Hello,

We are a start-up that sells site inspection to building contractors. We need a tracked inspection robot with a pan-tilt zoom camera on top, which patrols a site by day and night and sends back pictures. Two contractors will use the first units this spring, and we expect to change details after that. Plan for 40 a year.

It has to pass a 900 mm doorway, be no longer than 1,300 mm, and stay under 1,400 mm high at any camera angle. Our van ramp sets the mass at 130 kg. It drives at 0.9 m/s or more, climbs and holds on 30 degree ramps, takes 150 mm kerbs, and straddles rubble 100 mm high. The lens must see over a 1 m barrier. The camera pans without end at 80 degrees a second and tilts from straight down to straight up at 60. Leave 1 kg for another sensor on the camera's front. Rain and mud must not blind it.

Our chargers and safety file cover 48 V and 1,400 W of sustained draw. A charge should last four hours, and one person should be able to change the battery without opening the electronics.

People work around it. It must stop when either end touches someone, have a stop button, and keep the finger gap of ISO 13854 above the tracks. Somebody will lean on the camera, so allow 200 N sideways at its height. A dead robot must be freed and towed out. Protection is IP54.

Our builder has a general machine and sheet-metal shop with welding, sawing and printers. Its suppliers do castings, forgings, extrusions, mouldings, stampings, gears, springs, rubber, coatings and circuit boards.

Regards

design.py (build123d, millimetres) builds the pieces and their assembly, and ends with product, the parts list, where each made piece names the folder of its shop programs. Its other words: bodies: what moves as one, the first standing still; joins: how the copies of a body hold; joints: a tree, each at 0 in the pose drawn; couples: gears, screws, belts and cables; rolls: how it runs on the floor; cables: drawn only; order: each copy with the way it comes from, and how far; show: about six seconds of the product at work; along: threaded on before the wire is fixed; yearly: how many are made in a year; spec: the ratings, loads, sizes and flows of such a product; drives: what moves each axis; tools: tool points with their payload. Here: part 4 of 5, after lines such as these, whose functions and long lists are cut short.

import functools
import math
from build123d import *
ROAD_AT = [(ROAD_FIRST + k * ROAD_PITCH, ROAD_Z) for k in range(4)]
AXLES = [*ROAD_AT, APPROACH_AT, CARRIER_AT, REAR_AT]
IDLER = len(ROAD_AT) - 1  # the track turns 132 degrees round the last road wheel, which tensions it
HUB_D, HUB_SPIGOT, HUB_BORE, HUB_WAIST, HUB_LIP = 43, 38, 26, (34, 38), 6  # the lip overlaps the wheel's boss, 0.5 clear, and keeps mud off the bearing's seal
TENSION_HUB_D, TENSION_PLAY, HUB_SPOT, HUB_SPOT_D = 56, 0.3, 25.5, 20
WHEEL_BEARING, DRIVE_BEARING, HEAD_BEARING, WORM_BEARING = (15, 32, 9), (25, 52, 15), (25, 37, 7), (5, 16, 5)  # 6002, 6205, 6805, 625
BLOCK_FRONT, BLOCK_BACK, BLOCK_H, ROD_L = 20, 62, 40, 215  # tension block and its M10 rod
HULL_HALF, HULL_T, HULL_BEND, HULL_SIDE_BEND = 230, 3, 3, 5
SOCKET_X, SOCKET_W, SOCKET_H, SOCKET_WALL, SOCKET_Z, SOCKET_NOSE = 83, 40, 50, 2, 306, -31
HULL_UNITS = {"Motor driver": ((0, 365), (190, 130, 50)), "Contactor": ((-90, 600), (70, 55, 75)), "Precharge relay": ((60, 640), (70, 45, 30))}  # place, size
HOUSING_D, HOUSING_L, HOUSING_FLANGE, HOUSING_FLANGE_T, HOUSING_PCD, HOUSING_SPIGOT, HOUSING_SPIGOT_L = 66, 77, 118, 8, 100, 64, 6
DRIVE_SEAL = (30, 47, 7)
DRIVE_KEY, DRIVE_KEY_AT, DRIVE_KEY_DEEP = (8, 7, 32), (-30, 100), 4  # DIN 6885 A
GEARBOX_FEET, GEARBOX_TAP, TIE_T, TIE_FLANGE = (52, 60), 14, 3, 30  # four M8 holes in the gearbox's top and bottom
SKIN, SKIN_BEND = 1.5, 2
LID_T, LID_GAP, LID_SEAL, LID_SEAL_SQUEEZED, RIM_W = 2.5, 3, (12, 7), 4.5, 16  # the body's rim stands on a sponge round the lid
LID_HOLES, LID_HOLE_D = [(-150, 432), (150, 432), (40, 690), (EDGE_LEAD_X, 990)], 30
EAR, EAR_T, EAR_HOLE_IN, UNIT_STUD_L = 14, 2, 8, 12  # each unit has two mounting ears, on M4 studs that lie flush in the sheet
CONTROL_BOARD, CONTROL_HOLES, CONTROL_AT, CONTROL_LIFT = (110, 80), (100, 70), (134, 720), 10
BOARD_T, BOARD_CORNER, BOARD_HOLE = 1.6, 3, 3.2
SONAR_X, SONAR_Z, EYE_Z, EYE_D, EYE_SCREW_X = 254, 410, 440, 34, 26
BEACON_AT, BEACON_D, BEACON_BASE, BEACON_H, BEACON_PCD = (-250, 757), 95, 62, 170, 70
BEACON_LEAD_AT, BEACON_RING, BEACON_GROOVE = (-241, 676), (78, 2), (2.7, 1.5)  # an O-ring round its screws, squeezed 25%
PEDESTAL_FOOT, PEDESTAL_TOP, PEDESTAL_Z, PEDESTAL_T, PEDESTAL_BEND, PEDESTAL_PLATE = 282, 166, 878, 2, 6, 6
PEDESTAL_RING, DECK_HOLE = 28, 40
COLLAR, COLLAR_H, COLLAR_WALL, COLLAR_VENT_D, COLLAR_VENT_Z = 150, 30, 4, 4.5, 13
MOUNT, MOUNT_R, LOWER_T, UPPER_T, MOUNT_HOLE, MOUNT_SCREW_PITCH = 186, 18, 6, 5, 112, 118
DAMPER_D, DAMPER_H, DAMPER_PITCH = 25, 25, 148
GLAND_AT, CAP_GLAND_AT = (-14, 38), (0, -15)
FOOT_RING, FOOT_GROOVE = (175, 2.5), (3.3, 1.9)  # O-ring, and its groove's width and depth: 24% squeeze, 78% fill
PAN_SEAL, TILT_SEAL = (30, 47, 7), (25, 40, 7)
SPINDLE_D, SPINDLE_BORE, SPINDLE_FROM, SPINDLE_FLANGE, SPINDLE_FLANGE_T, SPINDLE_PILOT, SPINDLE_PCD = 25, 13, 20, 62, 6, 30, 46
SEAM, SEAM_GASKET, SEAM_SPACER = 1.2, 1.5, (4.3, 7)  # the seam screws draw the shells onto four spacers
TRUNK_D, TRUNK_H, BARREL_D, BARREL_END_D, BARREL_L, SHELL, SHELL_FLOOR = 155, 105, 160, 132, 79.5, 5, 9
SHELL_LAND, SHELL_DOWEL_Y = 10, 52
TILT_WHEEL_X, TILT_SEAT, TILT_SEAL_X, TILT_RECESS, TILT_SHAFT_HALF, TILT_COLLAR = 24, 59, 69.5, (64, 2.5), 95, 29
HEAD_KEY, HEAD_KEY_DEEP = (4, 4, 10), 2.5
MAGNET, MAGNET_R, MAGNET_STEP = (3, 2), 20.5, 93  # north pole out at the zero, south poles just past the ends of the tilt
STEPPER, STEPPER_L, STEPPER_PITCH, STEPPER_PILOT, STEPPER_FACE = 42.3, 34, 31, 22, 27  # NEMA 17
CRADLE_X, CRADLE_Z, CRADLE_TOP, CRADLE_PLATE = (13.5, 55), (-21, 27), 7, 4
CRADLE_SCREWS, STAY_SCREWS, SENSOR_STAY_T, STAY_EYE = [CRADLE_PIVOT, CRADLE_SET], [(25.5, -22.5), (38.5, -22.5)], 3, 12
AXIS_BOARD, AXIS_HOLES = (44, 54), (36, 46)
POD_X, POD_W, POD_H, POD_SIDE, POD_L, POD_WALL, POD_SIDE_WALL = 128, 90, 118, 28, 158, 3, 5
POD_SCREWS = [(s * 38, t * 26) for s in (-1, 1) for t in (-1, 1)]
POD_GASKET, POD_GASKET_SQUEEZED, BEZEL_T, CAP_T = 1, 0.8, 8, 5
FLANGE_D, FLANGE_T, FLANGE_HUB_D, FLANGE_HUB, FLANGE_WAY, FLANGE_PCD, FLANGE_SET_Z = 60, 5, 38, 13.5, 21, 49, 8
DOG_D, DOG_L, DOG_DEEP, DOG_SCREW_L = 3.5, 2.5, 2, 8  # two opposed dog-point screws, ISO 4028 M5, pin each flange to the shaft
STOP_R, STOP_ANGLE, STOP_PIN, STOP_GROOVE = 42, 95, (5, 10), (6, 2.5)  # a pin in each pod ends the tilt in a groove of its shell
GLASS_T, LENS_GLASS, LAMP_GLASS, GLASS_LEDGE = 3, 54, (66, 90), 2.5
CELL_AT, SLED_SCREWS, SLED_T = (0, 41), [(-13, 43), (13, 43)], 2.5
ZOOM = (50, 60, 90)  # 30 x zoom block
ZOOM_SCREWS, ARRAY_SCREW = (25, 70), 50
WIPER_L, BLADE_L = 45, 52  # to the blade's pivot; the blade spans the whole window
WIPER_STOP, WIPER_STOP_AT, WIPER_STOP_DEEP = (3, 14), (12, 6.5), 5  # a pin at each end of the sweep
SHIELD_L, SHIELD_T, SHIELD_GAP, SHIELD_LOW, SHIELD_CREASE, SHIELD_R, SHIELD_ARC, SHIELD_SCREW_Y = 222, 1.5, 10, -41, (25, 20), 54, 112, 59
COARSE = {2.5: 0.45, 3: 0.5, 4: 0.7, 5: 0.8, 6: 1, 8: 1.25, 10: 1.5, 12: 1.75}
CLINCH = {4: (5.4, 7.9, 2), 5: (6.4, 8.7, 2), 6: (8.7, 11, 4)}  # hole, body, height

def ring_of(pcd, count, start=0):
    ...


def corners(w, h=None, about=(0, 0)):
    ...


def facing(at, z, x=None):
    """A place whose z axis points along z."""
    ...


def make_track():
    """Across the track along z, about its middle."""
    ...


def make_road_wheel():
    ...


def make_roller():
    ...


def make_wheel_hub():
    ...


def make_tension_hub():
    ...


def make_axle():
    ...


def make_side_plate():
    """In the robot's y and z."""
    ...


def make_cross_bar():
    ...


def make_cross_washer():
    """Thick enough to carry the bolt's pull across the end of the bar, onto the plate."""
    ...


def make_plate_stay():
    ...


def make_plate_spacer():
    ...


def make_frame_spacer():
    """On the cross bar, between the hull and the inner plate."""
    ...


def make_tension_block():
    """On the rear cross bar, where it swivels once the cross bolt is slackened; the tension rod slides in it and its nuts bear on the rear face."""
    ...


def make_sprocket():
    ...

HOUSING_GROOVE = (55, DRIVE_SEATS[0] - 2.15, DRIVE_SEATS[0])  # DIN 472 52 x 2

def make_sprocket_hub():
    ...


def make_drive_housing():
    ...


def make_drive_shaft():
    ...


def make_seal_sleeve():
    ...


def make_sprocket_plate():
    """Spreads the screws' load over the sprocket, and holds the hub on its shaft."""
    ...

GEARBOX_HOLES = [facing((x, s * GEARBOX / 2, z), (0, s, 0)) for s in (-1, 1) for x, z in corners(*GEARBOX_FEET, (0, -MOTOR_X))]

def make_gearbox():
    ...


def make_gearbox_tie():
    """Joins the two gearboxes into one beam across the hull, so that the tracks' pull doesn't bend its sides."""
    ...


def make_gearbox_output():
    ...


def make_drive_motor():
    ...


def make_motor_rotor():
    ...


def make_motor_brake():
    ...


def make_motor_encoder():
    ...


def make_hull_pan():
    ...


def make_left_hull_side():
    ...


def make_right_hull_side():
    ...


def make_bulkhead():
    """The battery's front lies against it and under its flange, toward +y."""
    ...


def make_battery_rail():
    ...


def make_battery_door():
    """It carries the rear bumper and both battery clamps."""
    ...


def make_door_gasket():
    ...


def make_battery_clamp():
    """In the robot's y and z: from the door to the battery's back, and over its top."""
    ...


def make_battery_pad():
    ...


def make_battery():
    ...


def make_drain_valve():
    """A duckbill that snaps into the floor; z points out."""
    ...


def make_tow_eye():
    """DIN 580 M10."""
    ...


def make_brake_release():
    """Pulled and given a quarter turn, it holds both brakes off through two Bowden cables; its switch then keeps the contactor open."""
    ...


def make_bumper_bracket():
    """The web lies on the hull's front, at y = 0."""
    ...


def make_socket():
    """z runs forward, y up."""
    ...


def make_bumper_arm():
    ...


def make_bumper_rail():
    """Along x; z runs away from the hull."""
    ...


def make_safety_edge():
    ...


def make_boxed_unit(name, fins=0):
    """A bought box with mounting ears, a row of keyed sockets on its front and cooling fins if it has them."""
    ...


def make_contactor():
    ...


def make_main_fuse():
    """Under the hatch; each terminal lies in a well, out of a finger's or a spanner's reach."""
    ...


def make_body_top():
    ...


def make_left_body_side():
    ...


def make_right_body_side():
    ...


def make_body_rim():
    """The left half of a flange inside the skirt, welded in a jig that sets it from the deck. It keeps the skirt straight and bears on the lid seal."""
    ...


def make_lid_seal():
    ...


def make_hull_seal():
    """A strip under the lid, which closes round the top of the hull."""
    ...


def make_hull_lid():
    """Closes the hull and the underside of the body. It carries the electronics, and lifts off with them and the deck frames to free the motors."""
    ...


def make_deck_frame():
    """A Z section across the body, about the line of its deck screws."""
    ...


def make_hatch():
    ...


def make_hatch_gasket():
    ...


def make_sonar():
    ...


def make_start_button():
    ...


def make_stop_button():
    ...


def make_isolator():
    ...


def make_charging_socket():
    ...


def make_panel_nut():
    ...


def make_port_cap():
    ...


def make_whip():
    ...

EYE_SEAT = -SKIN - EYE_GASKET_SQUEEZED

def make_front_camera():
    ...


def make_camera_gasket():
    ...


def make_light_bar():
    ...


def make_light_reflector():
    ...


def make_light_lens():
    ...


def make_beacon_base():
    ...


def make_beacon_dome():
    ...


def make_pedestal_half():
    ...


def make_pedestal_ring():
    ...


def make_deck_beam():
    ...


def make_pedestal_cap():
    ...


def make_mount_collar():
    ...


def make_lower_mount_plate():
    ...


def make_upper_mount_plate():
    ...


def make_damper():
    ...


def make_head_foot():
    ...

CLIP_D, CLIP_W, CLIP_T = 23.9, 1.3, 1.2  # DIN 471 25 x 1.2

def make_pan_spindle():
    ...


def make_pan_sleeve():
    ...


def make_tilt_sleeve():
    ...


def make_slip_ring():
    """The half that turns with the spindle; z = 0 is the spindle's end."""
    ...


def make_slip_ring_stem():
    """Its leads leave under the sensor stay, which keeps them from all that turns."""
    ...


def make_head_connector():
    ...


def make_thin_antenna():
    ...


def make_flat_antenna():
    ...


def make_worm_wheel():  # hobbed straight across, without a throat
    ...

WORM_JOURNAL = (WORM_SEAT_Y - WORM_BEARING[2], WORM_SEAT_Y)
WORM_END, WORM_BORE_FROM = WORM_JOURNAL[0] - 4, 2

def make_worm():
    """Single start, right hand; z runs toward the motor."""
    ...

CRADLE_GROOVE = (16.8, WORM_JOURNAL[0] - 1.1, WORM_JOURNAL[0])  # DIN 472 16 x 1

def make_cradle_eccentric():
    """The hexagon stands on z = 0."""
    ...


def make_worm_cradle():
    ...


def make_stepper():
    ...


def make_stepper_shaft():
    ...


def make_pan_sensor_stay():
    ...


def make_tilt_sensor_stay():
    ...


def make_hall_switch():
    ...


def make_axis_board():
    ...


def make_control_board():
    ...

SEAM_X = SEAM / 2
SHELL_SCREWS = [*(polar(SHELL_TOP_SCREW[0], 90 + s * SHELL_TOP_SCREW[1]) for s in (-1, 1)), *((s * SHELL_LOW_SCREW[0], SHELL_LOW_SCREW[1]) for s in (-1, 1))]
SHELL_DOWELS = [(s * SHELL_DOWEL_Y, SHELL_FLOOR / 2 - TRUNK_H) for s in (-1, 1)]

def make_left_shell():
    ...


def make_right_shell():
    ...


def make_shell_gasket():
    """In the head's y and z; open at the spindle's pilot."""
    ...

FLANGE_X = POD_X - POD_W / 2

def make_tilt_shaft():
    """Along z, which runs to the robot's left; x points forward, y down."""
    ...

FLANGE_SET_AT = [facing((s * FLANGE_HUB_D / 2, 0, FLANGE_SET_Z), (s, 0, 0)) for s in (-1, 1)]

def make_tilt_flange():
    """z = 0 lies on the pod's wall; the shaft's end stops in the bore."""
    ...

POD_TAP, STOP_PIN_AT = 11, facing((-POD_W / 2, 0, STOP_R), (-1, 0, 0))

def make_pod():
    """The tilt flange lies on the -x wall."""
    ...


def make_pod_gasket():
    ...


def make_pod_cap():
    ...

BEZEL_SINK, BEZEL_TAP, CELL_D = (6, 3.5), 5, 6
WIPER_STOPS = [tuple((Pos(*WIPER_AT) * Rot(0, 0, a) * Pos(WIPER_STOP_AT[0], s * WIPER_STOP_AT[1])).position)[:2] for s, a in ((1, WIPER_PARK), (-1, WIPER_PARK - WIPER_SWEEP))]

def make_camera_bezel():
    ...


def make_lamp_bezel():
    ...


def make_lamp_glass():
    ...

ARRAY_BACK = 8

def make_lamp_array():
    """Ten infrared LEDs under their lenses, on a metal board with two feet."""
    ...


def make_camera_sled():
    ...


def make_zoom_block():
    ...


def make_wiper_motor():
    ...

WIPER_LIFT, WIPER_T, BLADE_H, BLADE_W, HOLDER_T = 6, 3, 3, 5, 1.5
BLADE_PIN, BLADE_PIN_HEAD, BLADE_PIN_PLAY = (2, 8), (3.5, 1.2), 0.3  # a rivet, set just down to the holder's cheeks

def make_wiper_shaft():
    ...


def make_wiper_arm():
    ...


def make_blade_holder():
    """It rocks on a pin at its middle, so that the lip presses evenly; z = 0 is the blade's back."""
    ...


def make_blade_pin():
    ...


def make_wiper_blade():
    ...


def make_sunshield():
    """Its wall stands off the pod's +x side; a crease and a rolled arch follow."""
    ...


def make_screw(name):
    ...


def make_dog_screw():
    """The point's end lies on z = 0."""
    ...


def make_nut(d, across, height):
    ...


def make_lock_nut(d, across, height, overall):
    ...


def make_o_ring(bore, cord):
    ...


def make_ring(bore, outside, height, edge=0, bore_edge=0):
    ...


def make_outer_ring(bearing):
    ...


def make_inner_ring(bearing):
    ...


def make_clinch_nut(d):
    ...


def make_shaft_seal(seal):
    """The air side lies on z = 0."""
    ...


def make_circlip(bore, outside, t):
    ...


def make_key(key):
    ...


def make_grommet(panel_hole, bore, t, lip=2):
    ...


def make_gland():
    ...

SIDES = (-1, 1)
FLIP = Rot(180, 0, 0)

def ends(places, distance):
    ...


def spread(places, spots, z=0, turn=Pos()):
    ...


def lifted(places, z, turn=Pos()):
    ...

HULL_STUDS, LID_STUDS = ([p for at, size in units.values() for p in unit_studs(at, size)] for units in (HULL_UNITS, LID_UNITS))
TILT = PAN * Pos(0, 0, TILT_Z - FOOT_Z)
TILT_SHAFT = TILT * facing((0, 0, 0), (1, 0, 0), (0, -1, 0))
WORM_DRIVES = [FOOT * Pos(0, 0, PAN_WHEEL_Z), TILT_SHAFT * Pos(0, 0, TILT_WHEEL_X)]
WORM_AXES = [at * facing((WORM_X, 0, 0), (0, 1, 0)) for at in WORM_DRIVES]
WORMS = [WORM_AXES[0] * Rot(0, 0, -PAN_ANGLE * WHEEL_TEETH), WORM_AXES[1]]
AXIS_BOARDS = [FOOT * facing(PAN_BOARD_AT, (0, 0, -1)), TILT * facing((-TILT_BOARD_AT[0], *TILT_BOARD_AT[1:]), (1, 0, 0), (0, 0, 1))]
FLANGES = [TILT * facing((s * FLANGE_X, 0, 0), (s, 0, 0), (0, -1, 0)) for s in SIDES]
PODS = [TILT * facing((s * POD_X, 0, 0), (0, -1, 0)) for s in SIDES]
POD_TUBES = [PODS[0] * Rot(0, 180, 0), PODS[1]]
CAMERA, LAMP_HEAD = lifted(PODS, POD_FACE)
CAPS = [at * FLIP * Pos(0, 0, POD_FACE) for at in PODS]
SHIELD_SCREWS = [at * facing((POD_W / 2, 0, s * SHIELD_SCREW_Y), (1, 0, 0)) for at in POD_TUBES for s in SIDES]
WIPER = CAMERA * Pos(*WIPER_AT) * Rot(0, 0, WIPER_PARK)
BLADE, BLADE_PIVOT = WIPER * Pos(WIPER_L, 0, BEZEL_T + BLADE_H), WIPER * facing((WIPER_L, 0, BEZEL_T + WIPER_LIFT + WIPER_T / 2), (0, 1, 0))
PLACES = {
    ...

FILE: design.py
    "Stepper": lifted(WORM_AXES, STEPPER_FACE, FLIP),
    "Stepper shaft": lifted(WORMS, STEPPER_FACE, FLIP),
    "Stepper screw": spread(WORM_AXES, corners(STEPPER_PITCH), STEPPER_FACE - CRADLE_PLATE, FLIP),
    "Pan sensor stay": lifted(WORM_DRIVES[:1], CRADLE_Z[0]),
    "Tilt sensor stay": lifted(WORM_DRIVES[1:], CRADLE_Z[0]),
    "Hall switch": spread(WORM_DRIVES, [(0, -MAGNET_R - 1)], CRADLE_Z[0]),
    "Sensor screw": spread(WORM_DRIVES, [(0, -MAGNET_R - 1), *STAY_SCREWS], CRADLE_Z[0] - SENSOR_STAY_T, FLIP),
    "Axis board": AXIS_BOARDS,
    "Board screw": spread(AXIS_BOARDS, corners(*AXIS_HOLES), BOARD_T),
    "Left shell": [TILT],
    "Right shell": [TILT * Rot(0, 0, 180)],
    "Shell gasket": [TILT * facing((-SEAM_GASKET / 2, 0, 0), (1, 0, 0))],
    "Seam spacer": [TILT * facing((-SEAM_X, *p), (1, 0, 0)) for p in SHELL_SCREWS],
    "Shell dowel": [TILT * facing((-8, *p), (1, 0, 0)) for p in SHELL_DOWELS],
    "Shell screw": [TILT * facing((-SHELL_LAND, *p), (-1, 0, 0)) for p in SHELL_SCREWS],
    "Tilt shaft": [TILT_SHAFT],
    "Tilt seal": lifted(ends([TILT_SHAFT], TILT_SEAL_X + TILT_SEAL[2])[::-1], 0, FLIP),
    "Tilt flange": FLANGES,
    "Flange screw": spread(FLANGES, ring_of(FLANGE_PCD, 4, 45), -FLANGE_T, FLIP),
    "Flange set screw": [at * side * Pos(0, 0, (SPINDLE_D - FLANGE_HUB_D) / 2 - DOG_DEEP) for at in FLANGES for side in FLANGE_SET_AT],
    "Pod": POD_TUBES,
    "Stop pin": [at * STOP_PIN_AT * Pos(0, 0, FLANGE_X - BARREL_L + STOP_GROOVE[1] - 0.5 - STOP_PIN[1]) for at in POD_TUBES],
    "Pod gasket": ends(PODS, POD_L / 2 - (POD_GASKET - POD_GASKET_SQUEEZED) / 2),
    "Pod cap": CAPS,
    "Pod screw": [place for front, cap in zip((CAMERA, LAMP_HEAD), CAPS) for place in spread([front], POD_SCREWS, BEZEL_T - BEZEL_SINK[1]) + spread([cap], POD_SCREWS, CAP_T)],
    "Camera bezel": [CAMERA],
    "Camera glass": lifted([CAMERA], BEZEL_T - GLASS_T),
    "Light cell": spread([CAMERA], [CELL_AT]),
    "Camera sled": [CAMERA],
    "Zoom block": [CAMERA],
    "Sled screw": spread([CAMERA], SLED_SCREWS, -SLED_T, FLIP) + [CAMERA * facing((0, ZOOM[1] / 2 + SLED_T, -z), (0, 1, 0)) for z in ZOOM_SCREWS],
    "Wiper motor": [WIPER],
    "Wiper shaft": [WIPER],
    "Wiper arm": lifted([WIPER], BEZEL_T + WIPER_LIFT),
    "Wiper nut": lifted([WIPER], BEZEL_T + WIPER_LIFT + WIPER_T),
    "Wiper stop": spread([CAMERA], WIPER_STOPS, BEZEL_T - WIPER_STOP_DEEP),
    "Blade holder": [BLADE],
    "Blade pin": lifted([BLADE_PIVOT], BLADE_PIN[1] / 2),
    "Wiper blade": [BLADE],
    "Lamp bezel": [LAMP_HEAD],
    "Lamp glass": lifted([LAMP_HEAD], BEZEL_T - GLASS_T),
    "Lamp array": [LAMP_HEAD],
    "Array screw": spread([LAMP_HEAD], [(0, s * ARRAY_SCREW) for s in SIDES], -ARRAY_BACK, FLIP),
    "Sunshield": POD_TUBES,
    "Shield spacer": SHIELD_SCREWS,
    "Shield screw": lifted(SHIELD_SCREWS, SHIELD_GAP + SHIELD_T),
}

SCREWS = {
    "Wheel screw": "ISO4762 M8x16", "Stay screw": "ISO7380 M8x16", "Tension rod": f"ROD M10x{ROD_L}", "Cross bolt": "ISO4017 M12x30", "Housing screw": "ISO4762 M8x25", "Sprocket screw": "ISO4762 M8x45",
    "End screw": "ISO4762 M8x20", "Tie screw": "ISO4762 M8x14", "Door screw": "ISO7380 M5x12", "Bracket screw": "ISO4762 M6x12", "Socket bolt": "ISO7380 M8x60", "Rail screw": "ISO7380 M5x12",
    "Lid screw": "ISO4762 M6x14", "Control screw": "ISO4762 M3x6", "Deck screw": "ISO4017 M6x12", "Hatch screw": "ISO7380 M4x8", "Camera screw": "ISO7380 M4x8", "Pedestal screw": "ISO4762 M6x12",
    "Light screw": "ISO4762 M6x10", "Beacon screw": "ISO7380 M4x10",
    "Mount screw": "ISO4762 M6x45", "Damper screw": "ISO10642 M6x12", "Foot screw": "ISO4017 M6x20", "Connector screw": "ISO7380 M3x8", "Spindle screw": "ISO10642 M5x14", "Slip ring screw": "ISO4762 M2.5x6",
    "Cradle pivot": "ISO10642 M5x14", "Cradle screw": "ISO4762 M5x20", "Worm set screw": "ISO4026 M3x4", "Stepper screw": "ISO7380 M3x8", "Sensor screw": "ISO7380 M3x8", "Board screw": "ISO4762 M3x8", "Shell screw": "ISO4762 M4x20",
    "Flange screw": "ISO10642 M4x10", "Pod screw": "ISO4762 M3x14", "Sled screw": "ISO7380 M3x6", "Array screw": "ISO4762 M3x12", "Shield screw": "ISO7380 M4x16",
}


def copies(name, piece=None):
    piece = make_screw(SCREWS[name]) if piece is None else piece
    return [at * piece for at in PLACES[name]]


if __name__ == "__main__":
    assembly = Compound(children=[
        *copies("Track", make_track()),  # Track
        *copies("Side plate", make_side_plate()),  # Side plate
        *copies("Wheel hub", make_wheel_hub()),  # Wheel hub
        *copies("Tension hub", make_tension_hub()),  # Tension hub
        *copies("Axle", make_axle()),  # Axle
        *copies("Wheel bearing outer", make_outer_ring(WHEEL_BEARING)),  # Wheel bearing outer
        *copies("Wheel bearing inner", make_inner_ring(WHEEL_BEARING)),  # Wheel bearing inner
        *copies("Road wheel", make_road_wheel()),  # Road wheel
        *copies("Roller", make_roller()),  # Roller
        *copies("Wheel screw"),  # Wheel screw
        *copies("Plate stay", make_plate_stay()),  # Plate stay
        *copies("Stay screw"),  # Stay screw
        *copies("Plate spacer", make_plate_spacer()),  # Plate spacer
        *copies("Frame spacer", make_frame_spacer()),  # Frame spacer
        *copies("Tension block", make_tension_block()),  # Tension block
        *copies("Tension rod"),  # Tension rod
        *copies("Tension nut", make_nut(10, 16, 8.4)),  # Tension nut
        *copies("Rod nut", make_nut(10, 16, 8.4)),  # Rod nut
        *copies("Cross bar", make_cross_bar()),  # Cross bar
        *copies("Cross washer", make_cross_washer()),  # Cross washer
        *copies("Cross bolt"),  # Cross bolt
        *copies("Drive housing", make_drive_housing()),  # Drive housing
        *copies("Housing screw"),  # Housing screw
        *copies("Drive bearing outer", make_outer_ring(DRIVE_BEARING)),  # Drive bearing outer
        *copies("Drive bearing inner", make_inner_ring(DRIVE_BEARING)),  # Drive bearing inner
        *copies("Housing circlip", make_circlip(45, HOUSING_GROOVE[0], 2)),  # Housing circlip
        *copies("Drive seal", make_shaft_seal(DRIVE_SEAL)),  # Drive seal
        *copies("Drive shaft", make_drive_shaft()),  # Drive shaft
        *copies("Drive key", make_key(DRIVE_KEY)),  # Drive key
        *copies("Seal sleeve", make_seal_sleeve()),  # Seal sleeve
        *copies("Sprocket hub", make_sprocket_hub()),  # Sprocket hub
        *copies("Sprocket", make_sprocket()),  # Sprocket
        *copies("Sprocket plate", make_sprocket_plate()),  # Sprocket plate
        *copies("Sprocket screw"),  # Sprocket screw
        *copies("End screw"),  # End screw
        *copies("Gearbox", make_gearbox()),  # Gearbox
        *copies("Gearbox output", make_gearbox_output()),  # Gearbox output
        *copies("Motor rotor", make_motor_rotor()),  # Motor rotor
        *copies("Drive motor", make_drive_motor()),  # Drive motor
        *copies("Motor brake", make_motor_brake()),  # Motor brake
        *copies("Motor encoder", make_motor_encoder()),  # Motor encoder
        *copies("Gearbox tie", make_gearbox_tie()),  # Gearbox tie
        *copies("Tie screw"),  # Tie screw
        *copies("Hull pan", make_hull_pan()),  # Hull pan
        *copies("Right hull side", make_right_hull_side()),  # Right hull side
        *copies("Left hull side", make_left_hull_side()),  # Left hull side
        *copies("Body top", make_body_top()),  # Body top
        *copies("Right body side", make_right_body_side()),  # Right body side
        *copies("Left body side", make_left_body_side()),  # Left body side
        *copies("Body rim", make_body_rim()),  # Body rim
        *copies("Bulkhead", make_bulkhead()),  # Bulkhead
        *copies("Battery rail", make_battery_rail()),  # Battery rail
        *copies("Drain valve", make_drain_valve()),  # Drain valve
        *copies("Tow eye", make_tow_eye()),  # Tow eye
        *copies("Eye nut", make_nut(10, 16, 8.4)),  # Eye nut
        *copies("Brake release", make_brake_release()),  # Brake release
        *copies("Release nut", make_nut(12, 18, 6)),  # Release nut

        *copies("Clinch nut M6", make_clinch_nut(6)),  # Clinch nut M6
        *copies("Clinch nut M5", make_clinch_nut(5)),  # Clinch nut M5
        *copies("Battery pad", make_battery_pad()),  # Battery pad
        *copies("Battery", make_battery()),  # Battery
        *copies("Battery clamp", make_battery_clamp()),  # Battery clamp
        *copies("Battery door", make_battery_door()),  # Battery door
        *copies("Door gasket", make_door_gasket()),  # Door gasket
        *copies("Door screw"),  # Door screw
        *copies("Motor driver", make_boxed_unit("Motor driver", 14)),  # Motor driver
        *copies("Contactor", make_contactor()),  # Contactor
        *copies("Precharge relay", make_boxed_unit("Precharge relay", 6)),  # Precharge relay
        *copies("Computer", make_boxed_unit("Computer", 16)),  # Computer
        *copies("Router", make_boxed_unit("Router")),  # Router
        *copies("Safety relay", make_boxed_unit("Safety relay")),  # Safety relay
        *copies("Inertial sensor", make_boxed_unit("Inertial sensor")),  # Inertial sensor
        *copies("Main fuse", make_main_fuse()),  # Main fuse
        *copies("Converter 24 V", make_boxed_unit("Converter 24 V", 12)),  # Converter 24 V
        *copies("Converter 12 V", make_boxed_unit("Converter 12 V", 10)),  # Converter 12 V
        *copies("Unit stud", make_ring(0, 4, UNIT_STUD_L)),  # Unit stud
        *copies("Unit nut", make_lock_nut(4, 7, 3.2, 5)),  # Unit nut
        *copies("Bumper bracket", make_bumper_bracket()),  # Bumper bracket
        *copies("Bracket screw"),  # Bracket screw
        *copies("Socket", make_socket()),  # Socket
        *copies("Bumper arm", make_bumper_arm()),  # Bumper arm
        *copies("Socket sleeve", make_ring(8.4, 12, SOCKET_W - 2 * SOCKET_WALL)),  # Socket sleeve
        *copies("Socket washer", make_ring(8.4, 16, 1.6)),  # Socket washer
        *copies("Socket bolt"),  # Socket bolt
        *copies("Socket nut", make_lock_nut(8, 13, 6.8, 9.2)),  # Socket nut
        *copies("Bumper rail", make_bumper_rail()),  # Bumper rail
        *copies("Rail screw"),  # Rail screw
        *copies("Safety edge", make_safety_edge()),  # Safety edge
        *copies("Hull grommet", make_grommet(8, 5, HULL_T)),  # Hull grommet
        *copies("Hull lid", make_hull_lid()),  # Hull lid
        *copies("Lid seal", make_lid_seal()),  # Lid seal
        *copies("Hull seal", make_hull_seal()),  # Hull seal
        *copies("Lid grommet", make_grommet(LID_HOLE_D, 24, LID_T)),  # Lid grommet
        *copies("Lid screw"),  # Lid screw
        *copies("Deck frame", make_deck_frame()),  # Deck frame
        *copies("Standoff", make_nut(3, 5.5, CONTROL_LIFT)),  # Standoff
        *copies("Control board", make_control_board()),  # Control board
        *copies("Control screw"),  # Control screw
        *copies("Deck washer", make_ring(6.4, 12, 1.6)),  # Deck washer
        *copies("Deck screw"),  # Deck screw
        *copies("Clinch nut M4", make_clinch_nut(4)),  # Clinch nut M4
        *copies("Hatch gasket", make_hatch_gasket()),  # Hatch gasket
        *copies("Hatch", make_hatch()),  # Hatch
        *copies("Hatch screw"),  # Hatch screw
        *copies("Sonar", make_sonar()),  # Sonar
        *copies("Start button", make_start_button()),  # Start button
        *copies("Stop button", make_stop_button()),  # Stop button
        *copies("Isolator", make_isolator()),  # Isolator
        *copies("Charging socket", make_charging_socket()),  # Charging socket
        *copies("Panel nut", make_panel_nut()),  # Panel nut
        *copies("Port cap", make_port_cap()),  # Port cap
        *copies("Whip", make_whip()),  # Whip
        *copies("Front camera", make_front_camera()),  # Front camera
        *copies("Camera gasket", make_camera_gasket()),  # Camera gasket
        *copies("Camera screw"),  # Camera screw
        *copies("Light bar", make_light_bar()),  # Light bar
        *copies("Light reflector", make_light_reflector()),  # Light reflector
        *copies("Light lens", make_light_lens()),  # Light lens
        *copies("Light screw"),  # Light screw
        *copies("Whip nut", make_nut(6, 10, 5.2)),  # Whip nut
        *copies("Beacon base", make_beacon_base()),  # Beacon base
        *copies("Beacon dome", make_beacon_dome()),  # Beacon dome
        *copies("Beacon ring", make_o_ring(*BEACON_RING)),  # Beacon ring
        *copies("Beacon screw"),  # Beacon screw
        *copies("Deck grommet", make_grommet(8, 5, SKIN)),  # Deck grommet
        *copies("Pedestal grommet", make_grommet(DECK_HOLE, 32, SKIN)),  # Pedestal grommet
        *copies("Deck beam", make_deck_beam()),  # Deck beam
        *copies("Pedestal half", make_pedestal_half()),  # Pedestal half
        *copies("Pedestal ring", make_pedestal_ring()),  # Pedestal ring
        *copies("Pedestal cap", make_pedestal_cap()),  # Pedestal cap
        *copies("Pedestal screw"),  # Pedestal screw
        *copies("Mount collar", make_mount_collar()),  # Mount collar
        *copies("Mount spacer", make_ring(6.4, 12, COLLAR_H)),  # Mount spacer
        *copies("Lower mount plate", make_lower_mount_plate()),  # Lower mount plate
        *copies("Mount screw"),  # Mount screw
        *copies("Damper", make_damper()),  # Damper
        *copies("Damper screw"),  # Damper screw
        *copies("Upper mount plate", make_upper_mount_plate()),  # Upper mount plate
        *copies("Gland", make_gland()),  # Gland
        *copies("Head foot", make_head_foot()),  # Head foot
        *copies("Foot ring", make_o_ring(*FOOT_RING)),  # Foot ring
        *copies("Foot washer", make_ring(6.4, 12, 1.6)),  # Foot washer
        *copies("Foot screw"),  # Foot screw
        *copies("Head connector", make_head_connector()),  # Head connector
        *copies("Connector screw"),  # Connector screw
        *copies("Thin antenna", make_thin_antenna()),  # Thin antenna
        *copies("Flat antenna", make_flat_antenna()),  # Flat antenna
        *copies("Head bearing outer", make_outer_ring(HEAD_BEARING)),  # Head bearing outer
        *copies("Head bearing inner", make_inner_ring(HEAD_BEARING)),  # Head bearing inner
        *copies("Pan seal", make_shaft_seal(PAN_SEAL)),  # Pan seal
        *copies("Pan spindle", make_pan_spindle()),  # Pan spindle
        *copies("Spindle screw"),  # Spindle screw
        *copies("Pan sleeve", make_pan_sleeve()),  # Pan sleeve
        *copies("Tilt sleeve", make_tilt_sleeve()),  # Tilt sleeve
        *copies("Spindle circlip", make_circlip(CLIP_D, 30, CLIP_T)),  # Spindle circlip
        *copies("Slip ring", make_slip_ring()),  # Slip ring
        *copies("Slip ring stem", make_slip_ring_stem()),  # Slip ring stem
        *copies("Slip ring screw"),  # Slip ring screw
        *copies("Stem grommet", make_grommet(STAY_EYE, 7.7, SENSOR_STAY_T, lip=0)),  # Stem grommet
        *copies("Worm wheel", make_worm_wheel()),  # Worm wheel
        *copies("Head key", make_key(HEAD_KEY)),  # Head key
        *copies("Magnet", make_ring(0, *MAGNET)),  # Magnet
        *copies("Worm cradle", make_worm_cradle()),  # Worm cradle
        *copies("Cradle pivot"),  # Cradle pivot
        *copies("Cradle eccentric", make_cradle_eccentric()),  # Cradle eccentric
        *copies("Cradle screw"),  # Cradle screw
        *copies("Worm", make_worm()),  # Worm
        *copies("Worm set screw"),  # Worm set screw
        *copies("Worm nut", make_nut(5, 8, 2.5)),  # Worm nut
        *copies("Worm bearing outer", make_outer_ring(WORM_BEARING)),  # Worm bearing outer
        *copies("Worm bearing inner", make_inner_ring(WORM_BEARING)),  # Worm bearing inner
        *copies("Cradle circlip", make_circlip(13.2, CRADLE_GROOVE[0], 1)),  # Cradle circlip
        *copies("Stepper", make_stepper()),  # Stepper
        *copies("Stepper shaft", make_stepper_shaft()),  # Stepper shaft
        *copies("Stepper screw"),  # Stepper screw
        *copies("Pan sensor stay", make_pan_sensor_stay()),  # Pan sensor stay
        *copies("Tilt sensor stay", make_tilt_sensor_stay()),  # Tilt sensor stay
        *copies("Hall switch", make_hall_switch()),  # Hall switch
        *copies("Sensor screw"),  # Sensor screw
        *copies("Axis board", make_axis_board()),  # Axis board
        *copies("Board screw"),  # Board screw
        *copies("Left shell", make_left_shell()),  # Left shell
        *copies("Right shell", make_right_shell()),  # Right shell
        *copies("Shell gasket", make_shell_gasket()),  # Shell gasket
        *copies("Seam spacer", make_ring(*SEAM_SPACER, SEAM)),  # Seam spacer
        *copies("Shell dowel", make_ring(0, 4, 16, 0.4)),  # Shell dowel
        *copies("Shell screw"),  # Shell screw
        *copies("Tilt shaft", make_tilt_shaft()),  # Tilt shaft
        *copies("Tilt seal", make_shaft_seal(TILT_SEAL)),  # Tilt seal
        *copies("Tilt flange", make_tilt_flange()),  # Tilt flange
        *copies("Flange screw"),  # Flange screw
        *copies("Flange set screw", make_dog_screw()),  # Flange set screw
        *copies("Pod", make_pod()),  # Pod
        *copies("Stop pin", make_ring(0, *STOP_PIN, 0.4)),  # Stop pin
        *copies("Pod gasket", make_pod_gasket()),  # Pod gasket
        *copies("Pod cap", make_pod_cap()),  # Pod cap
        *copies("Pod screw"),  # Pod screw
        *copies("Camera bezel", make_camera_bezel()),  # Camera bezel
        *copies("Camera glass", make_ring(0, LENS_GLASS, GLASS_T)),  # Camera glass
        *copies("Light cell", make_ring(0, CELL_D, BEZEL_T)),  # Light cell
        *copies("Camera sled", make_camera_sled()),  # Camera sled
        *copies("Zoom block", make_zoom_block()),  # Zoom block
        *copies("Sled screw"),  # Sled screw
        *copies("Wiper motor", make_wiper_motor()),  # Wiper motor
        *copies("Wiper shaft", make_wiper_shaft()),  # Wiper shaft
        *copies("Wiper arm", make_wiper_arm()),  # Wiper arm
        *copies("Wiper nut", make_nut(3, 5.5, 2.4)),  # Wiper nut
        *copies("Wiper stop", make_ring(0, *WIPER_STOP, 0.3)),  # Wiper stop
        *copies("Blade holder", make_blade_holder()),  # Blade holder
        *copies("Blade pin", make_blade_pin()),  # Blade pin
        *copies("Wiper blade", make_wiper_blade()),  # Wiper blade
        *copies("Lamp bezel", make_lamp_bezel()),  # Lamp bezel
        *copies("Lamp glass", make_lamp_glass()),  # Lamp glass
        *copies("Lamp array", make_lamp_array()),  # Lamp array
        *copies("Array screw"),  # Array screw
        *copies("Sunshield", make_sunshield()),  # Sunshield
        *copies("Shield spacer", make_ring(4.2, 8, SHIELD_GAP)),  # Shield spacer
        *copies("Shield screw"),  # Shield screw
    ])


# ================================================================ the product
WHITE, IVORY, DARK, BLACK = "#f4f4f0 paint", "#deded6 paint", "#3c4250 paint", "black paint"
ALU, ALU_SHEET, STEEL, STRONG_STEEL, SHEET = "aluminium 6061-T6", "aluminium 5052-H32", "mild steel S235", "structural steel S355", "steel DC01"
MADE = {
    "Side plate": (ALU, "#e6e6e2 paint"), "Wheel hub": (ALU, "aluminium"), "Tension hub": (ALU, "aluminium"), "Axle": ("steel C45", "zinc steel"), "Road wheel": (ALU, "aluminium"), "Roller": (ALU, "aluminium"),
    "Plate stay": (ALU, "aluminium"), "Plate spacer": (ALU, "aluminium"), "Tension block": (ALU, "aluminium"), "Cross bar": (STRONG_STEEL, DARK), "Drive housing": (ALU, "aluminium"),
    "Drive shaft": ("steel C45", "blackened steel"), "Seal sleeve": ("stainless steel 303", "stainless steel"), "Sprocket hub": ("steel C45", "blackened steel"), "Sprocket": ("acetal (POM)", "black plastic"),
    "Sprocket plate": (STEEL, "blackened steel"), "Hull pan": (STEEL, DARK), "Right hull side": (STRONG_STEEL, DARK), "Left hull side": (STRONG_STEEL, DARK), "Bulkhead": (STEEL, DARK), "Battery pad": ("foam", "black foam"),
    "Battery clamp": (ALU_SHEET, "aluminium"), "Bumper bracket": (STEEL, DARK), "Socket": (STEEL, DARK), "Bumper arm": (ALU, DARK), "Bumper rail": (ALU, "#565c6c paint"),
    "Hull lid": (ALU_SHEET, "aluminium"), "Deck frame": (ALU_SHEET, "aluminium"), "Control board": ("FR4", "green"), "Body top": (SHEET, WHITE), "Right body side": (SHEET, WHITE), "Left body side": (SHEET, WHITE),
    "Hatch gasket": ("foam", "black foam"), "Hatch": (SHEET, WHITE), "Deck beam": (ALU, "aluminium"), "Pedestal half": (SHEET, WHITE), "Pedestal ring": (STEEL, WHITE), "Pedestal cap": (STEEL, WHITE),
    "Mount collar": ("aluminium 6063-T6", "aluminium"), "Lower mount plate": (ALU, BLACK), "Upper mount plate": (ALU, BLACK), "Head foot": ("aluminium A356", IVORY),
    "Pan spindle": ("stainless steel 303", "stainless steel"), "Pan sleeve": (ALU, "aluminium"), "Tilt sleeve": (ALU, "aluminium"), "Worm wheel": ("phosphor bronze", "bronze"), "Worm cradle": (ALU, "aluminium"),
    "Worm": ("steel C45", "steel"), "Pan sensor stay": (ALU_SHEET, "aluminium"), "Tilt sensor stay": (ALU_SHEET, "aluminium"), "Axis board": ("FR4", "green"), "Left shell": ("aluminium A356", IVORY),
    "Right shell": ("aluminium A356", IVORY), "Shell gasket": ("rubber EPDM", "black rubber"), "Tilt shaft": ("stainless steel 303", "stainless steel"), "Tilt flange": (ALU, "aluminium"),
    "Pod": ("aluminium 6063-T6", IVORY), "Pod gasket": ("rubber EPDM", "black rubber"), "Pod cap": (ALU, IVORY), "Camera bezel": (ALU, IVORY), "Camera sled": (ALU_SHEET, "aluminium"),
    "Wiper arm": ("PA12", "black plastic"), "Lamp bezel": (ALU, IVORY), "Sunshield": (ALU_SHEET, IVORY),
    "Frame spacer": (ALU, "aluminium"), "Gearbox tie": (ALU_SHEET, "aluminium"), "Battery rail": (STEEL, DARK), "Battery door": (ALU_SHEET, DARK), "Door gasket": ("foam", "black foam"), "Body rim": (SHEET, WHITE),
    "Cross washer": (STRONG_STEEL, "zinc steel"), "Camera gasket": ("rubber EPDM", "black rubber"), "Blade holder": ("PA12", "black plastic"),
}
STANDARD = {
    **SCREWS, "Tension nut": "ISO4032 M10", "Rod nut": "ISO4032 M10", "Eye nut": "ISO4032 M10", "Release nut": "ISO4035 M12", "Socket nut": "ISO7040 M8", "Unit nut": "ISO10511 M4", "Unit stud": f"STUD M4x{UNIT_STUD_L}", "Beacon ring": "ORING {}x{}".format(*BEACON_RING), "Foot ring": "ORING {}x{}".format(*FOOT_RING), "Whip nut": "ISO4032 M6", "Wiper nut": "ISO4032 M3", "Worm nut": "ISO4035 M5", "Socket washer": "ISO7089 M8",
    "Foot washer": "ISO7089 M6", "Shell dowel": "ISO2338 4x16", "Magnet": "MAGNET 3x2", "Gland": "GLAND M16", **{f"Clinch nut M{d}": f"CLINCH M{d}" for d in CLINCH},
    **{name: "ISO2338 {}x{}".format(*size) for name, size in (("Stop pin", STOP_PIN), ("Wiper stop", WIPER_STOP))}, "Blade pin": "RIVET {}x{}".format(*BLADE_PIN),
    **{f"{name} bearing {ring}": f"BEARING {number}" for name, number in (("Drive", 6205), ("Head", 6805), ("Worm", 625)) for ring in ("outer", "inner")},
}


def bought(name, finish, material, grams, threads=(), **more):
    return {"bought": name, "finish": finish, "material": material, "grams": grams, **({"threads": list(threads)} if threads else {}), **more}


def thread(d, start, end, male=False, pitch=None):
    return {"male": male, "d": d, "pitch": pitch or COARSE[d], "from": list(start), "to": list(end)}


def threads(d, spots, start, end, male=False):
    return [thread(d, (*p, start), (*p, end), male) for p in spots]


def panel_unit(name, finish, grams, material="pa6"):
    return bought(name, finish, material, grams, [thread(22, (0, 0, -0.5), (0, 0, -13.5), True, 1.5)])


def rubber(name, grams):
    return bought(name, "black rubber", "rubber", grams, flexible=True)


GEARED_MOTOR = "brushless geared motor 48 V 600 W 3000 rpm, right-angle planetary gearbox 25:1, hollow shaft 25, spring brake 1.6 N m with hand release, encoder 1000 lines"
STEPPER_NAME = "two-phase stepper motor, 42 mm square, 34 long, 1.3 A, 0.26 N m"
LIGHT_BAR, BEACON, SLIP_RING, WIPER_MOTOR = "LED light bar 24 V 18 W, 6 LEDs, IP67", "LED beacon 24 V 3 W, red, 95 mm", "capsule slip ring 12.5 mm, 12 ways 2 A, Ethernet", "DC gear motor 16 mm, 24 V 1 W, 30 rpm, 0.2 N m, sealed shaft"
SEALED_BEARING = "ball bearing 6002-2RS, 15 x 32 x 9, a rubber lip seal on each side"
BOUGHT = {
    "Track": bought("rubber track 150 x 60 x 37, corded drive belt with lugs", "#45464c rubber", "rubber", 6000),
    "Wheel bearing outer": bought(SEALED_BEARING, "steel", "steel", 19),
    "Wheel bearing inner": bought(SEALED_BEARING, "steel", "steel", 11),
    "Deck washer": bought("sealing washer M6, 12 x 1.6, EPDM bonded to stainless", "stainless steel", "stainless steel 304", 0.8),
    "Gearbox": bought(GEARED_MOTOR, "aluminium", "aluminium", 2900, threads(8, ring_of(HOUSING_PCD, 4, 45), 0, -18) + [thread(8, at.position, (at * Pos(0, 0, -GEARBOX_TAP)).position) for at in GEARBOX_HOLES]),
    "Gearbox output": bought(GEARED_MOTOR, "steel", "steel", 900),
    "Drive motor": bought(GEARED_MOTOR, BLACK, "laminated steel", 1700),
    "Motor rotor": bought(GEARED_MOTOR, "steel", "steel", 800),
    "Motor brake": bought(GEARED_MOTOR, "zinc steel", "steel", 600),
    "Motor encoder": bought(GEARED_MOTOR, "black plastic", "pa6", 100),
    "Housing circlip": bought("bore circlip DIN 472 52 x 2, groove 55 x 2.15", "blackened spring steel", "spring steel", 8.8, flexible=True),
    "Cradle circlip": bought("bore circlip DIN 472 16 x 1, groove 16.8 x 1.1", "blackened spring steel", "spring steel", 0.6, flexible=True),
    "Spindle circlip": bought("shaft circlip DIN 471 25 x 1.2, groove 23.9 x 1.3", "blackened spring steel", "spring steel", 1.8, flexible=True),
    "Drive seal": bought("rotary shaft seal 30 x 47 x 7, type AS, nbr", "black rubber", "rubber", 16),
    "Pan seal": bought("rotary shaft seal 30 x 47 x 7, type AS, nbr", "black rubber", "rubber", 16),
    "Tilt seal": bought("rotary shaft seal 25 x 40 x 7, type AS, nbr", "black rubber", "rubber", 12),
    "Drive key": bought("parallel key DIN6885 A 8 x 7 x 32, steel C45", "bright steel", "steel C45", 13.3),
    "Head key": bought("parallel key DIN6885 A 4 x 4 x 10, steel C45", "bright steel", "steel C45", 1.1),
    "Battery": bought("lithium battery 48 V 30 Ah with protection board, 80 A fuse and thermistor", "#2a5caa plastic", "lithium cells", 15000),
    "Motor driver": bought("dual brushless motor driver 48 V 2 x 50 A, CAN, safe torque off, quick-stop and direction inhibit inputs", BLACK, "aluminium", 1200),
    "Contactor": bought("DC contactor 48 V 100 A, coil 24 V, mirror contact", "black plastic", "pa6", 350),
    "Precharge relay": bought("precharge relay 48 V with resistor 22 ohm 25 W, coil 24 V", "aluminium", "aluminium", 110),
    "Brake release": bought("twist-lock pull handle M12 for two Bowden cables, with switch, sealed", "red plastic", "steel and pa6", 60, threads(12, [(0, 0)], 0, -15, True)),
    "Tow eye": bought("eye bolt DIN580 M10, 230 kg, steel C15E", "zinc steel", "steel", 95, threads(10, [(0, 0)], 0, -17, True)),
    "Drain valve": rubber("snap-in duckbill drain valve 8 x 3", 0.7),
    "Cradle eccentric": bought("eccentric spacer M5, hexagon 10 x 6, spigot 7.1, throw 0.8", "stainless steel", "stainless steel 303", 3.5),
    "Flange set screw": bought("dog-point set screw ISO4028 M5x8", "zinc steel", "steel", 0.9, threads(5, [(0, 0)], DOG_L, DOG_SCREW_L, True)),
    "Main fuse": bought("touch-proof fuse block 58 V with return bar: 60 A main, 10 A converters, 15 A charger", "black plastic", "pa6", 220),
    "Computer": bought("fanless computer 12 V 25 W", "dark grey paint", "aluminium", 1200),
    "Router": bought("wireless router 12 V 6 W with Ethernet switch", "blue paint", "aluminium", 280),
    "Safety relay": bought("configurable safety relay 24 V, two channels, safety edge inputs, direct and delayed outputs, contactor monitoring, manual reset", "yellow plastic", "pa6", 280),
    "Inertial sensor": bought("inertial sensor 12 V, RS-485", "orange paint", "aluminium", 70),
    "Converter 24 V": bought("DC converter 48 V to 24 V 10 A", "aluminium", "aluminium", 480),
    "Converter 12 V": bought("DC converter 48 V to 12 V 5 A", "aluminium", "aluminium", 300),
    "Safety edge": bought("safety edge 25 x 30, 630 long, 8k2", "#4c5262 rubber", "rubber", 330),
    "Socket sleeve": bought("steel spacer tube 12 x 8.4 x 36", "blackened steel", "steel", 16),
    "Lid seal": bought("self-adhesive EPDM sponge strip 12 x 7, 3.1 m", "black rubber", "foam", 40),
    "Hull seal": bought("self-adhesive EPDM sponge strip 5 x 12, 2.9 m", "black rubber", "foam", 30),
    "Mount spacer": bought("aluminium spacer tube 12 x 6.4 x 30", "aluminium", "aluminium", 6.5),
    "Seam spacer": bought("stainless spacer ring 7 x 4.3 x 1.2", "stainless steel", "stainless steel 304", 0.2),
    "Hull grommet": rubber("snap-in grommet 8 x 5 x 3", 0.6),
    "Lid grommet": rubber("snap-in grommet 30 x 24 x 2.5", 3),
    "Port cap": rubber("snap-in sealing cap 12 x 1.5", 1.3),
    "Deck grommet": rubber("snap-in grommet 8 x 5 x 1.5", 0.5),
    "Pedestal grommet": rubber("snap-in grommet 40 x 32 x 1.5", 4),
    "Stem grommet": rubber("flanged rubber bush 12 x 8 x 5", 1),
    "Standoff": bought("brass board pillar M3 x 10, tapped through", "brass", "brass", 1.7, threads(3, [(0, 0)], 0, CONTROL_LIFT)),
    "Sonar": panel_unit("ultrasonic sensor 24 V, M22, sealed", "#2c2c30 plastic", 20),
    "Start button": panel_unit("push button 22 mm, stainless, 1 NO, IP67", "stainless steel", 45, "stainless steel 304"),
    "Stop button": panel_unit("sealed emergency stop button, 22 mm, 2 NC contacts, IP65", "red plastic", 51),
    "Isolator": panel_unit("battery isolator switch 48 V 100 A, 22 mm", "black plastic", 110),
    "Charging socket": panel_unit("charging socket 58 V 20 A with sealing cap, 22 mm", "yellow plastic", 50),
    "Panel nut": bought("panel nut M22 x 1.5", "grey plastic", "pa6", 2, [thread(22, (0, 0, 0), (0, 0, 5), pitch=1.5)]),
    "Whip": bought("whip antenna 2.4 GHz with bulkhead stud", "black plastic", "pa6", 10, threads(6, [(0, 0)], 0, -10, True)),
    "Front camera": bought("driving camera 12 V, flange mount, IP67", "#26262a paint", "aluminium", 80, threads(4, [(s * EYE_SCREW_X, 0) for s in SIDES], EYE_SEAT, EYE_SEAT - 7)),
    "Light bar": bought(LIGHT_BAR, BLACK, "aluminium", 220, threads(6, [(0, 0)], 0, 8)),
    "Light reflector": bought(LIGHT_BAR, "chrome", "PC", 25),
    "Light lens": bought(LIGHT_BAR, "clear", "PC", 9),
    "Beacon base": bought(BEACON, "#eee6b4 plastic", "ABS", 190, threads(4, ring_of(BEACON_PCD, 3), 0, 10)),
    "Beacon dome": bought(BEACON, "#f02830 plastic", "PC", 110),
    "Damper": bought("rubber buffer mount 25 x 25 M6, two tapped holes", "black rubber", "steel and rubber", 28, [thread(6, (0, 0, s * DAMPER_H / 2), (0, 0, s * (DAMPER_H / 2 - 8))) for s in SIDES]),
    "Head connector": bought("circular service connector, 7 sockets, square flange, IP67 unmated", "#24262a paint", "aluminium", 30),
    "Thin antenna": bought("rod antenna 2.4 GHz with elbow", "black plastic", "pa6", 22, threads(6, [(0, 0)], 0, -12, True)),
    "Flat antenna": bought("blade antenna 4G with elbow", "black plastic", "pa6", 28, threads(6, [(0, 0)], 0, -12, True)),
    "Slip ring": bought(SLIP_RING, "black plastic", "pa6", 9),
    "Slip ring stem": bought(SLIP_RING, "black plastic", "pa6", 4),
    "Stepper": bought(STEPPER_NAME, BLACK, "laminated steel", 216, threads(3, corners(STEPPER_PITCH), 0, -4.5)),
    "Stepper shaft": bought(STEPPER_NAME, "ground steel", "stainless steel 303", 8),
    "Hall switch": bought("linear Hall sensor 5 V, both poles", "black plastic", "pa6", 2, threads(3, [(0, 0)], 0, 7)),
    "Camera glass": bought("coated window glass 54 x 3", "#10142c glass", "glass", 17),
    "Lamp glass": bought("window glass 66 x 90 x 3", "clear", "glass", 38),
    "Light cell": bought("daylight sensor 6 mm, sealed", "dark grey plastic", "PC", 1),
    "Zoom block": bought("zoom camera block 30 x, 1080p, network output, 24 V 5 W", BLACK, "aluminium", 300, [thread(3, (0, ZOOM[1] / 2, -z), (0, ZOOM[1] / 2 - 6, -z)) for z in ZOOM_SCREWS]),
    "Wiper motor": bought(WIPER_MOTOR, "steel", "steel", 34, threads(8, [(0, 0)], 0, BEZEL_T, True)),
    "Wiper shaft": bought(WIPER_MOTOR, "steel", "steel", 3.5, threads(3, [(0, 0)], BEZEL_T + WIPER_LIFT + WIPER_T - 1, BEZEL_T + WIPER_LIFT + WIPER_T + 3, True)),
    "Wiper blade": bought(f"wiper rubber, {BLADE_L} long", "black rubber", "rubber", 0.5),
    "Lamp array": bought("infrared LED array 24 V 12 W, ten lenses, metal board", "#a8a2b8 plastic", "aluminium", 55),
    "Shield spacer": bought("aluminium round spacer M4 x 10, plain, outside 8", "aluminium", "aluminium", 1),
}
PIECES = {
    **{name: {"folder": name.lower().replace(" ", "_"), "material": material, "finish": finish} for name, (material, finish) in MADE.items()},
    **{name: {"bought": standard} for name, standard in STANDARD.items()},
    **BOUGHT,
}
for name in SCREWS.keys() - {"Camera screw", "Connector screw"}:
    PIECES[name]["finish"] = "zinc steel"
PIECES["Tension hub"]["threads"] = [thread(10, (-HUB_SPOT, 0, 0), (-HUB_BORE / 2, 0, 0))]
PIECES["Pedestal cap"]["threads"] = [thread(16, (*CAP_GLAND_AT, 0), (*CAP_GLAND_AT, PEDESTAL_PLATE), pitch=1.5)]
PIECES["Upper mount plate"]["threads"] = [thread(16, (*GLAND_AT, 0), (*GLAND_AT, UPPER_T), pitch=1.5)]
PIECES["Worm"]["threads"] = threads(5, [(0, 0)], WORM_END, WORM_JOURNAL[0], True)


def named(piece, *numbers):
    """The names of these copies of a piece, or of all."""
    return [f"{piece}-{n}" for n in numbers or range(1, len(PLACES[piece]) + 1)]


def every(*pieces):
    return [name for piece in pieces for name in named(piece)]


def nth(k, *pieces, of=2):
    """Of each piece, the copies that belong to the k-th of two (or more) like groups."""
    return [f"{piece}-{n + 1}" for piece in pieces for size in [len(PLACES[piece]) // of] for n in range(k * size, (k + 1) * size)]


def point(place, *at):
    return [round(v, 3) for v in (place * Pos(*at)).position]


def way(place, *along):
    return [round(v, 5) for v in (place * Pos(*along)).position - place.position]


def place_of(copy):
    piece, number = copy.rsplit("-", 1)
    return PLACES[piece][int(number) - 1]


def put(names, travel=30, along=(0, 0, 1)):
    """Steps for copies that each come in from this direction of their own."""
    steps = {}
    for name in names:
        steps.setdefault(tuple(way(place_of(name), *along)), []).append(name)
    return [{"put": batch, "from": list(direction), "travel": travel} for direction, batch in steps.items()]


def each(names, travel=30, along=(0, 0, 1)):
    return [step for name in names for step in put([name], travel, along)]


def bring(names, direction, travel):
    return [{"put": names, "from": list(direction), "travel": travel}]


def group(name, first, *steps):
    return [{"group": name, "steps": [{"put": first}, *(step for some in steps for step in some)]}]


def bearing(name, number):
    return [f"{name} bearing outer-{number}", f"{name} bearing inner-{number}"]


BELOW, TOP = (0, 0, -1), (0, 0, 1)
PER_SIDE, SIDE_NAMES = len(AXLES), ("right", "left")
AXLE_NAMES = [f"{side} {axle}" for side in SIDE_NAMES for axle in ("road wheel 1", "road wheel 2", "road wheel 3", "road wheel 4", "approach roller", "carrier roller", "rear roller")]


def hub_of(k):
    side, axle = divmod(k, PER_SIDE)
    return f"Tension hub-{side + 1}" if axle == IDLER else f"Wheel hub-{k - side - (axle > IDLER) + 1}"


def wheels_of(k):
    (side, axle), roads = divmod(k, PER_SIDE), len(ROAD_AT)
    return nth(side * roads + axle, "Road wheel", of=2 * roads) if axle < roads else nth(side * (PER_SIDE - roads) + axle - roads, "Roller", of=2 * (PER_SIDE - roads))


def track_steps(side):
    s, name, axles = SIDES[side], SIDE_NAMES[side], range(side * PER_SIDE, (side + 1) * PER_SIDE)
    out, (inner, outer), nuts = (s, 0, 0), nth(side, "Side plate"), nth(side, "Tension nut")
    steps = []
    for k in axles:
        tensioner = [*put(nth(side, "Tension rod"), 20, BELOW), *put(nth(side, "Rod nut"), 210), *each(nuts[::-1], 50, BELOW), *put(nth(side, "Tension block"), 40, (-1, 0, 0))] if k == axles[IDLER] else []
        steps += group(AXLE_NAMES[k], [hub_of(k)], bring(bearing("Wheel", 2 * k + 1), (1, 0, 0), 18), bring(named("Axle", k + 1), (-1, 0, 0), 105), bring(bearing("Wheel", 2 * k + 2), (-1, 0, 0), 35), tensioner)
    wheels = lambda end: put([wheels_of(k)[end] for k in axles], 30) + put(nth(side, "Wheel screw")[end::2], 25)
    stay_screws = lambda end: put(nth(side, "Stay screw")[end::2], 20)
    steps += group(f"{name} frame", [inner], *[bring([f"@{AXLE_NAMES[k]}"], out, 40) for k in axles], bring(nth(side, "Plate stay"), out, 10), stay_screws(side), wheels(side))
    steps += bring(nth(side, "Frame spacer"), out, 143) + bring([f"@{name} frame"], out, 110) + bring(nth(side, "Plate spacer"), out, 70)
    steps += put(nth(side, "Sprocket"), 75) + put(nth(side, "Sprocket plate"), 45) + put(nth(side, "Sprocket screw"), 50) + put(nth(side, "End screw"), 25)
    steps += bring([outer], out, 35) + stay_screws(1 - side) + put(nth(side, "Cross washer"), 10) + put(nth(side, "Cross bolt"), 35)
    # the endless track slides on from the side before the outer wheels, which then shut its lugs in
    return steps + bring(nth(side, "Track"), out, 160) + wheels(1 - side)


def drive_steps(side):
    s, name, keys = SIDES[side], SIDE_NAMES[side], nth(side, "Drive key")
    out, back = (s, 0, 0), (-s, 0, 0)
    return [{"put": nth(side, "Gearbox", "Gearbox output", "Drive motor", "Motor rotor", "Motor brake", "Motor encoder"), "path": [[-s * 45, 0, 0], [0, 0, 220]]},
            *group(f"{name} shaft", nth(side, "Drive shaft"), bring(bearing("Drive", 2 * side + 1), back, 75), bring(bearing("Drive", 2 * side + 2), out, 70)),
            *group(f"{name} cartridge", nth(side, "Drive housing"), bring([f"@{name} shaft"], back, 133), put(nth(side, "Housing circlip"), 60, BELOW), bring(nth(side, "Seal sleeve"), out, 55), bring(nth(side, "Drive seal"), out, 55), put(keys, 10)),
            *bring([f"@{name} cartridge"], out, 60), *put(nth(side, "Housing screw"), 30), *put(nth(side, "Sprocket hub"), 45)]


def worm_steps(k, name):
    along = way(WORM_AXES[k], *TOP)
    return group(name, nth(k, "Worm cradle"), put(bearing("Worm", k + 1), 12, BELOW), put(nth(k, "Cradle circlip"), 8, BELOW), put(nth(k, "Worm"), 60), put(nth(k, "Worm nut"), 8),
                 bring(nth(k, "Stepper", "Stepper shaft"), along, 28), put(nth(k, "Stepper screw"), 10), put(nth(k, "Worm set screw"), 6))


def mesh_steps(k, name):
    """The worm comes up beside its wheel and moves into mesh; the eccentric sets the play before both screws are tightened."""
    return [{"put": [f"@{name}"], "path": [way(WORM_DRIVES[k], 2.1, -0.6, 0), way(WORM_DRIVES[k], 0, 0, -90)]}, *put(nth(k, "Cradle pivot"), 15), *put(nth(k, "Cradle eccentric"), 10), *put(nth(k, "Cradle screw"), 22)]


def pod_steps(k, name, bezel_group):
    return (group(name, nth(k, "Pod"), put(nth(k, "Tilt flange"), 20, BELOW), put(nth(k, "Flange screw"), 12), put(nth(k, "Stop pin"), 10)) + bring([f"@{name}"], way(FLANGES[k], *TOP), 25) + put(nth(k, "Flange set screw"), POD_L / 2)
            + put(nth(k, "Pod gasket"), 10) + bring([f"@{bezel_group}"], way(CAMERA, *TOP), 100) + put(nth(k, "Pod cap"), 10) + put(nth(k, "Pod screw"), 18)
            + put(nth(k, "Shield spacer"), 10) + put(nth(k, "Sunshield"), 130, (0, 1, 0)) + put(nth(k, "Shield screw"), 20))


TO_LEFT, TO_RIGHT = way(TILT, 1, 0, 0), way(TILT, -1, 0, 0)
SENSOR_SCREWS, M6_NUTS, M5_NUTS, PADS = named("Sensor screw"), named("Clinch nut M6"), named("Clinch nut M5"), named("Battery pad")
(FLOOR_STUDS, TRAY_STUDS), (FLOOR_NUTS, TRAY_NUTS) = ((named(piece)[:len(HULL_STUDS)], named(piece)[len(HULL_STUDS):]) for piece in ("Unit stud", "Unit nut"))
CLINCHED = {"Hull pan-1": M6_NUTS[:4] + M5_NUTS[:-4], "Right hull side-1": M6_NUTS[4:-4:2], "Left hull side-1": M6_NUTS[5:-4:2], "Battery clamp-1": M5_NUTS[-4:-2], "Battery clamp-2": M5_NUTS[-2:],
            "Deck frame-1": M6_NUTS[-4:-2], "Deck frame-3": M6_NUTS[-2:], "Body top-1": named("Clinch nut M4")}
ORDER = [
    *[step for sheet, nuts in CLINCHED.items() if sheet != "Body top-1" for step in group(f"{sheet} with nuts", [sheet], put(nuts, 6), put(FLOOR_STUDS if sheet == "Hull pan-1" else [], 15, BELOW))],
    {"put": ["@Hull pan-1 with nuts"]}, *put(named("Bulkhead"), 250), *bring(named("Battery rail"), TOP, 230), *bring(["@Right hull side-1 with nuts"], (-1, 0, 0), 60),
    *bring(["@Left hull side-1 with nuts"], (1, 0, 0), 60), *bring(named("Cross bar"), (1, 0, 0), 620), *put(["Hull grommet-1", *named("Drain valve")], 10), *put(every(*HULL_UNITS), 260), *put(FLOOR_NUTS, 12),
    *put(every("Tow eye", "Brake release"), 35), *[{"put": [nut], "path": [way(place_of(nut), 0, 0, 50), [0, 0, 70]]} for nut in every("Eye nut", "Release nut")], *put(PADS[:4], 12),
    *drive_steps(0), *drive_steps(1), *put(named("Gearbox tie"), 100), *put(named("Tie screw"), 20), *track_steps(0), *track_steps(1),
    *put(named("Bumper bracket"), 20, (0, -1, 0)), *put(named("Bracket screw"), 15), *put(named("Bumper arm"), 55), *put(named("Socket"), 50), *bring(named("Socket sleeve"), (0, -1, 0), 30), *put(named("Socket washer"), 10), *put(named("Socket bolt"), 62), *put(named("Socket nut"), 16),
    *put(["Bumper rail-1"], 20), *put(nth(0, "Rail screw"), 35), *bring(["Safety edge-1"], (1, 0, 0), 640),
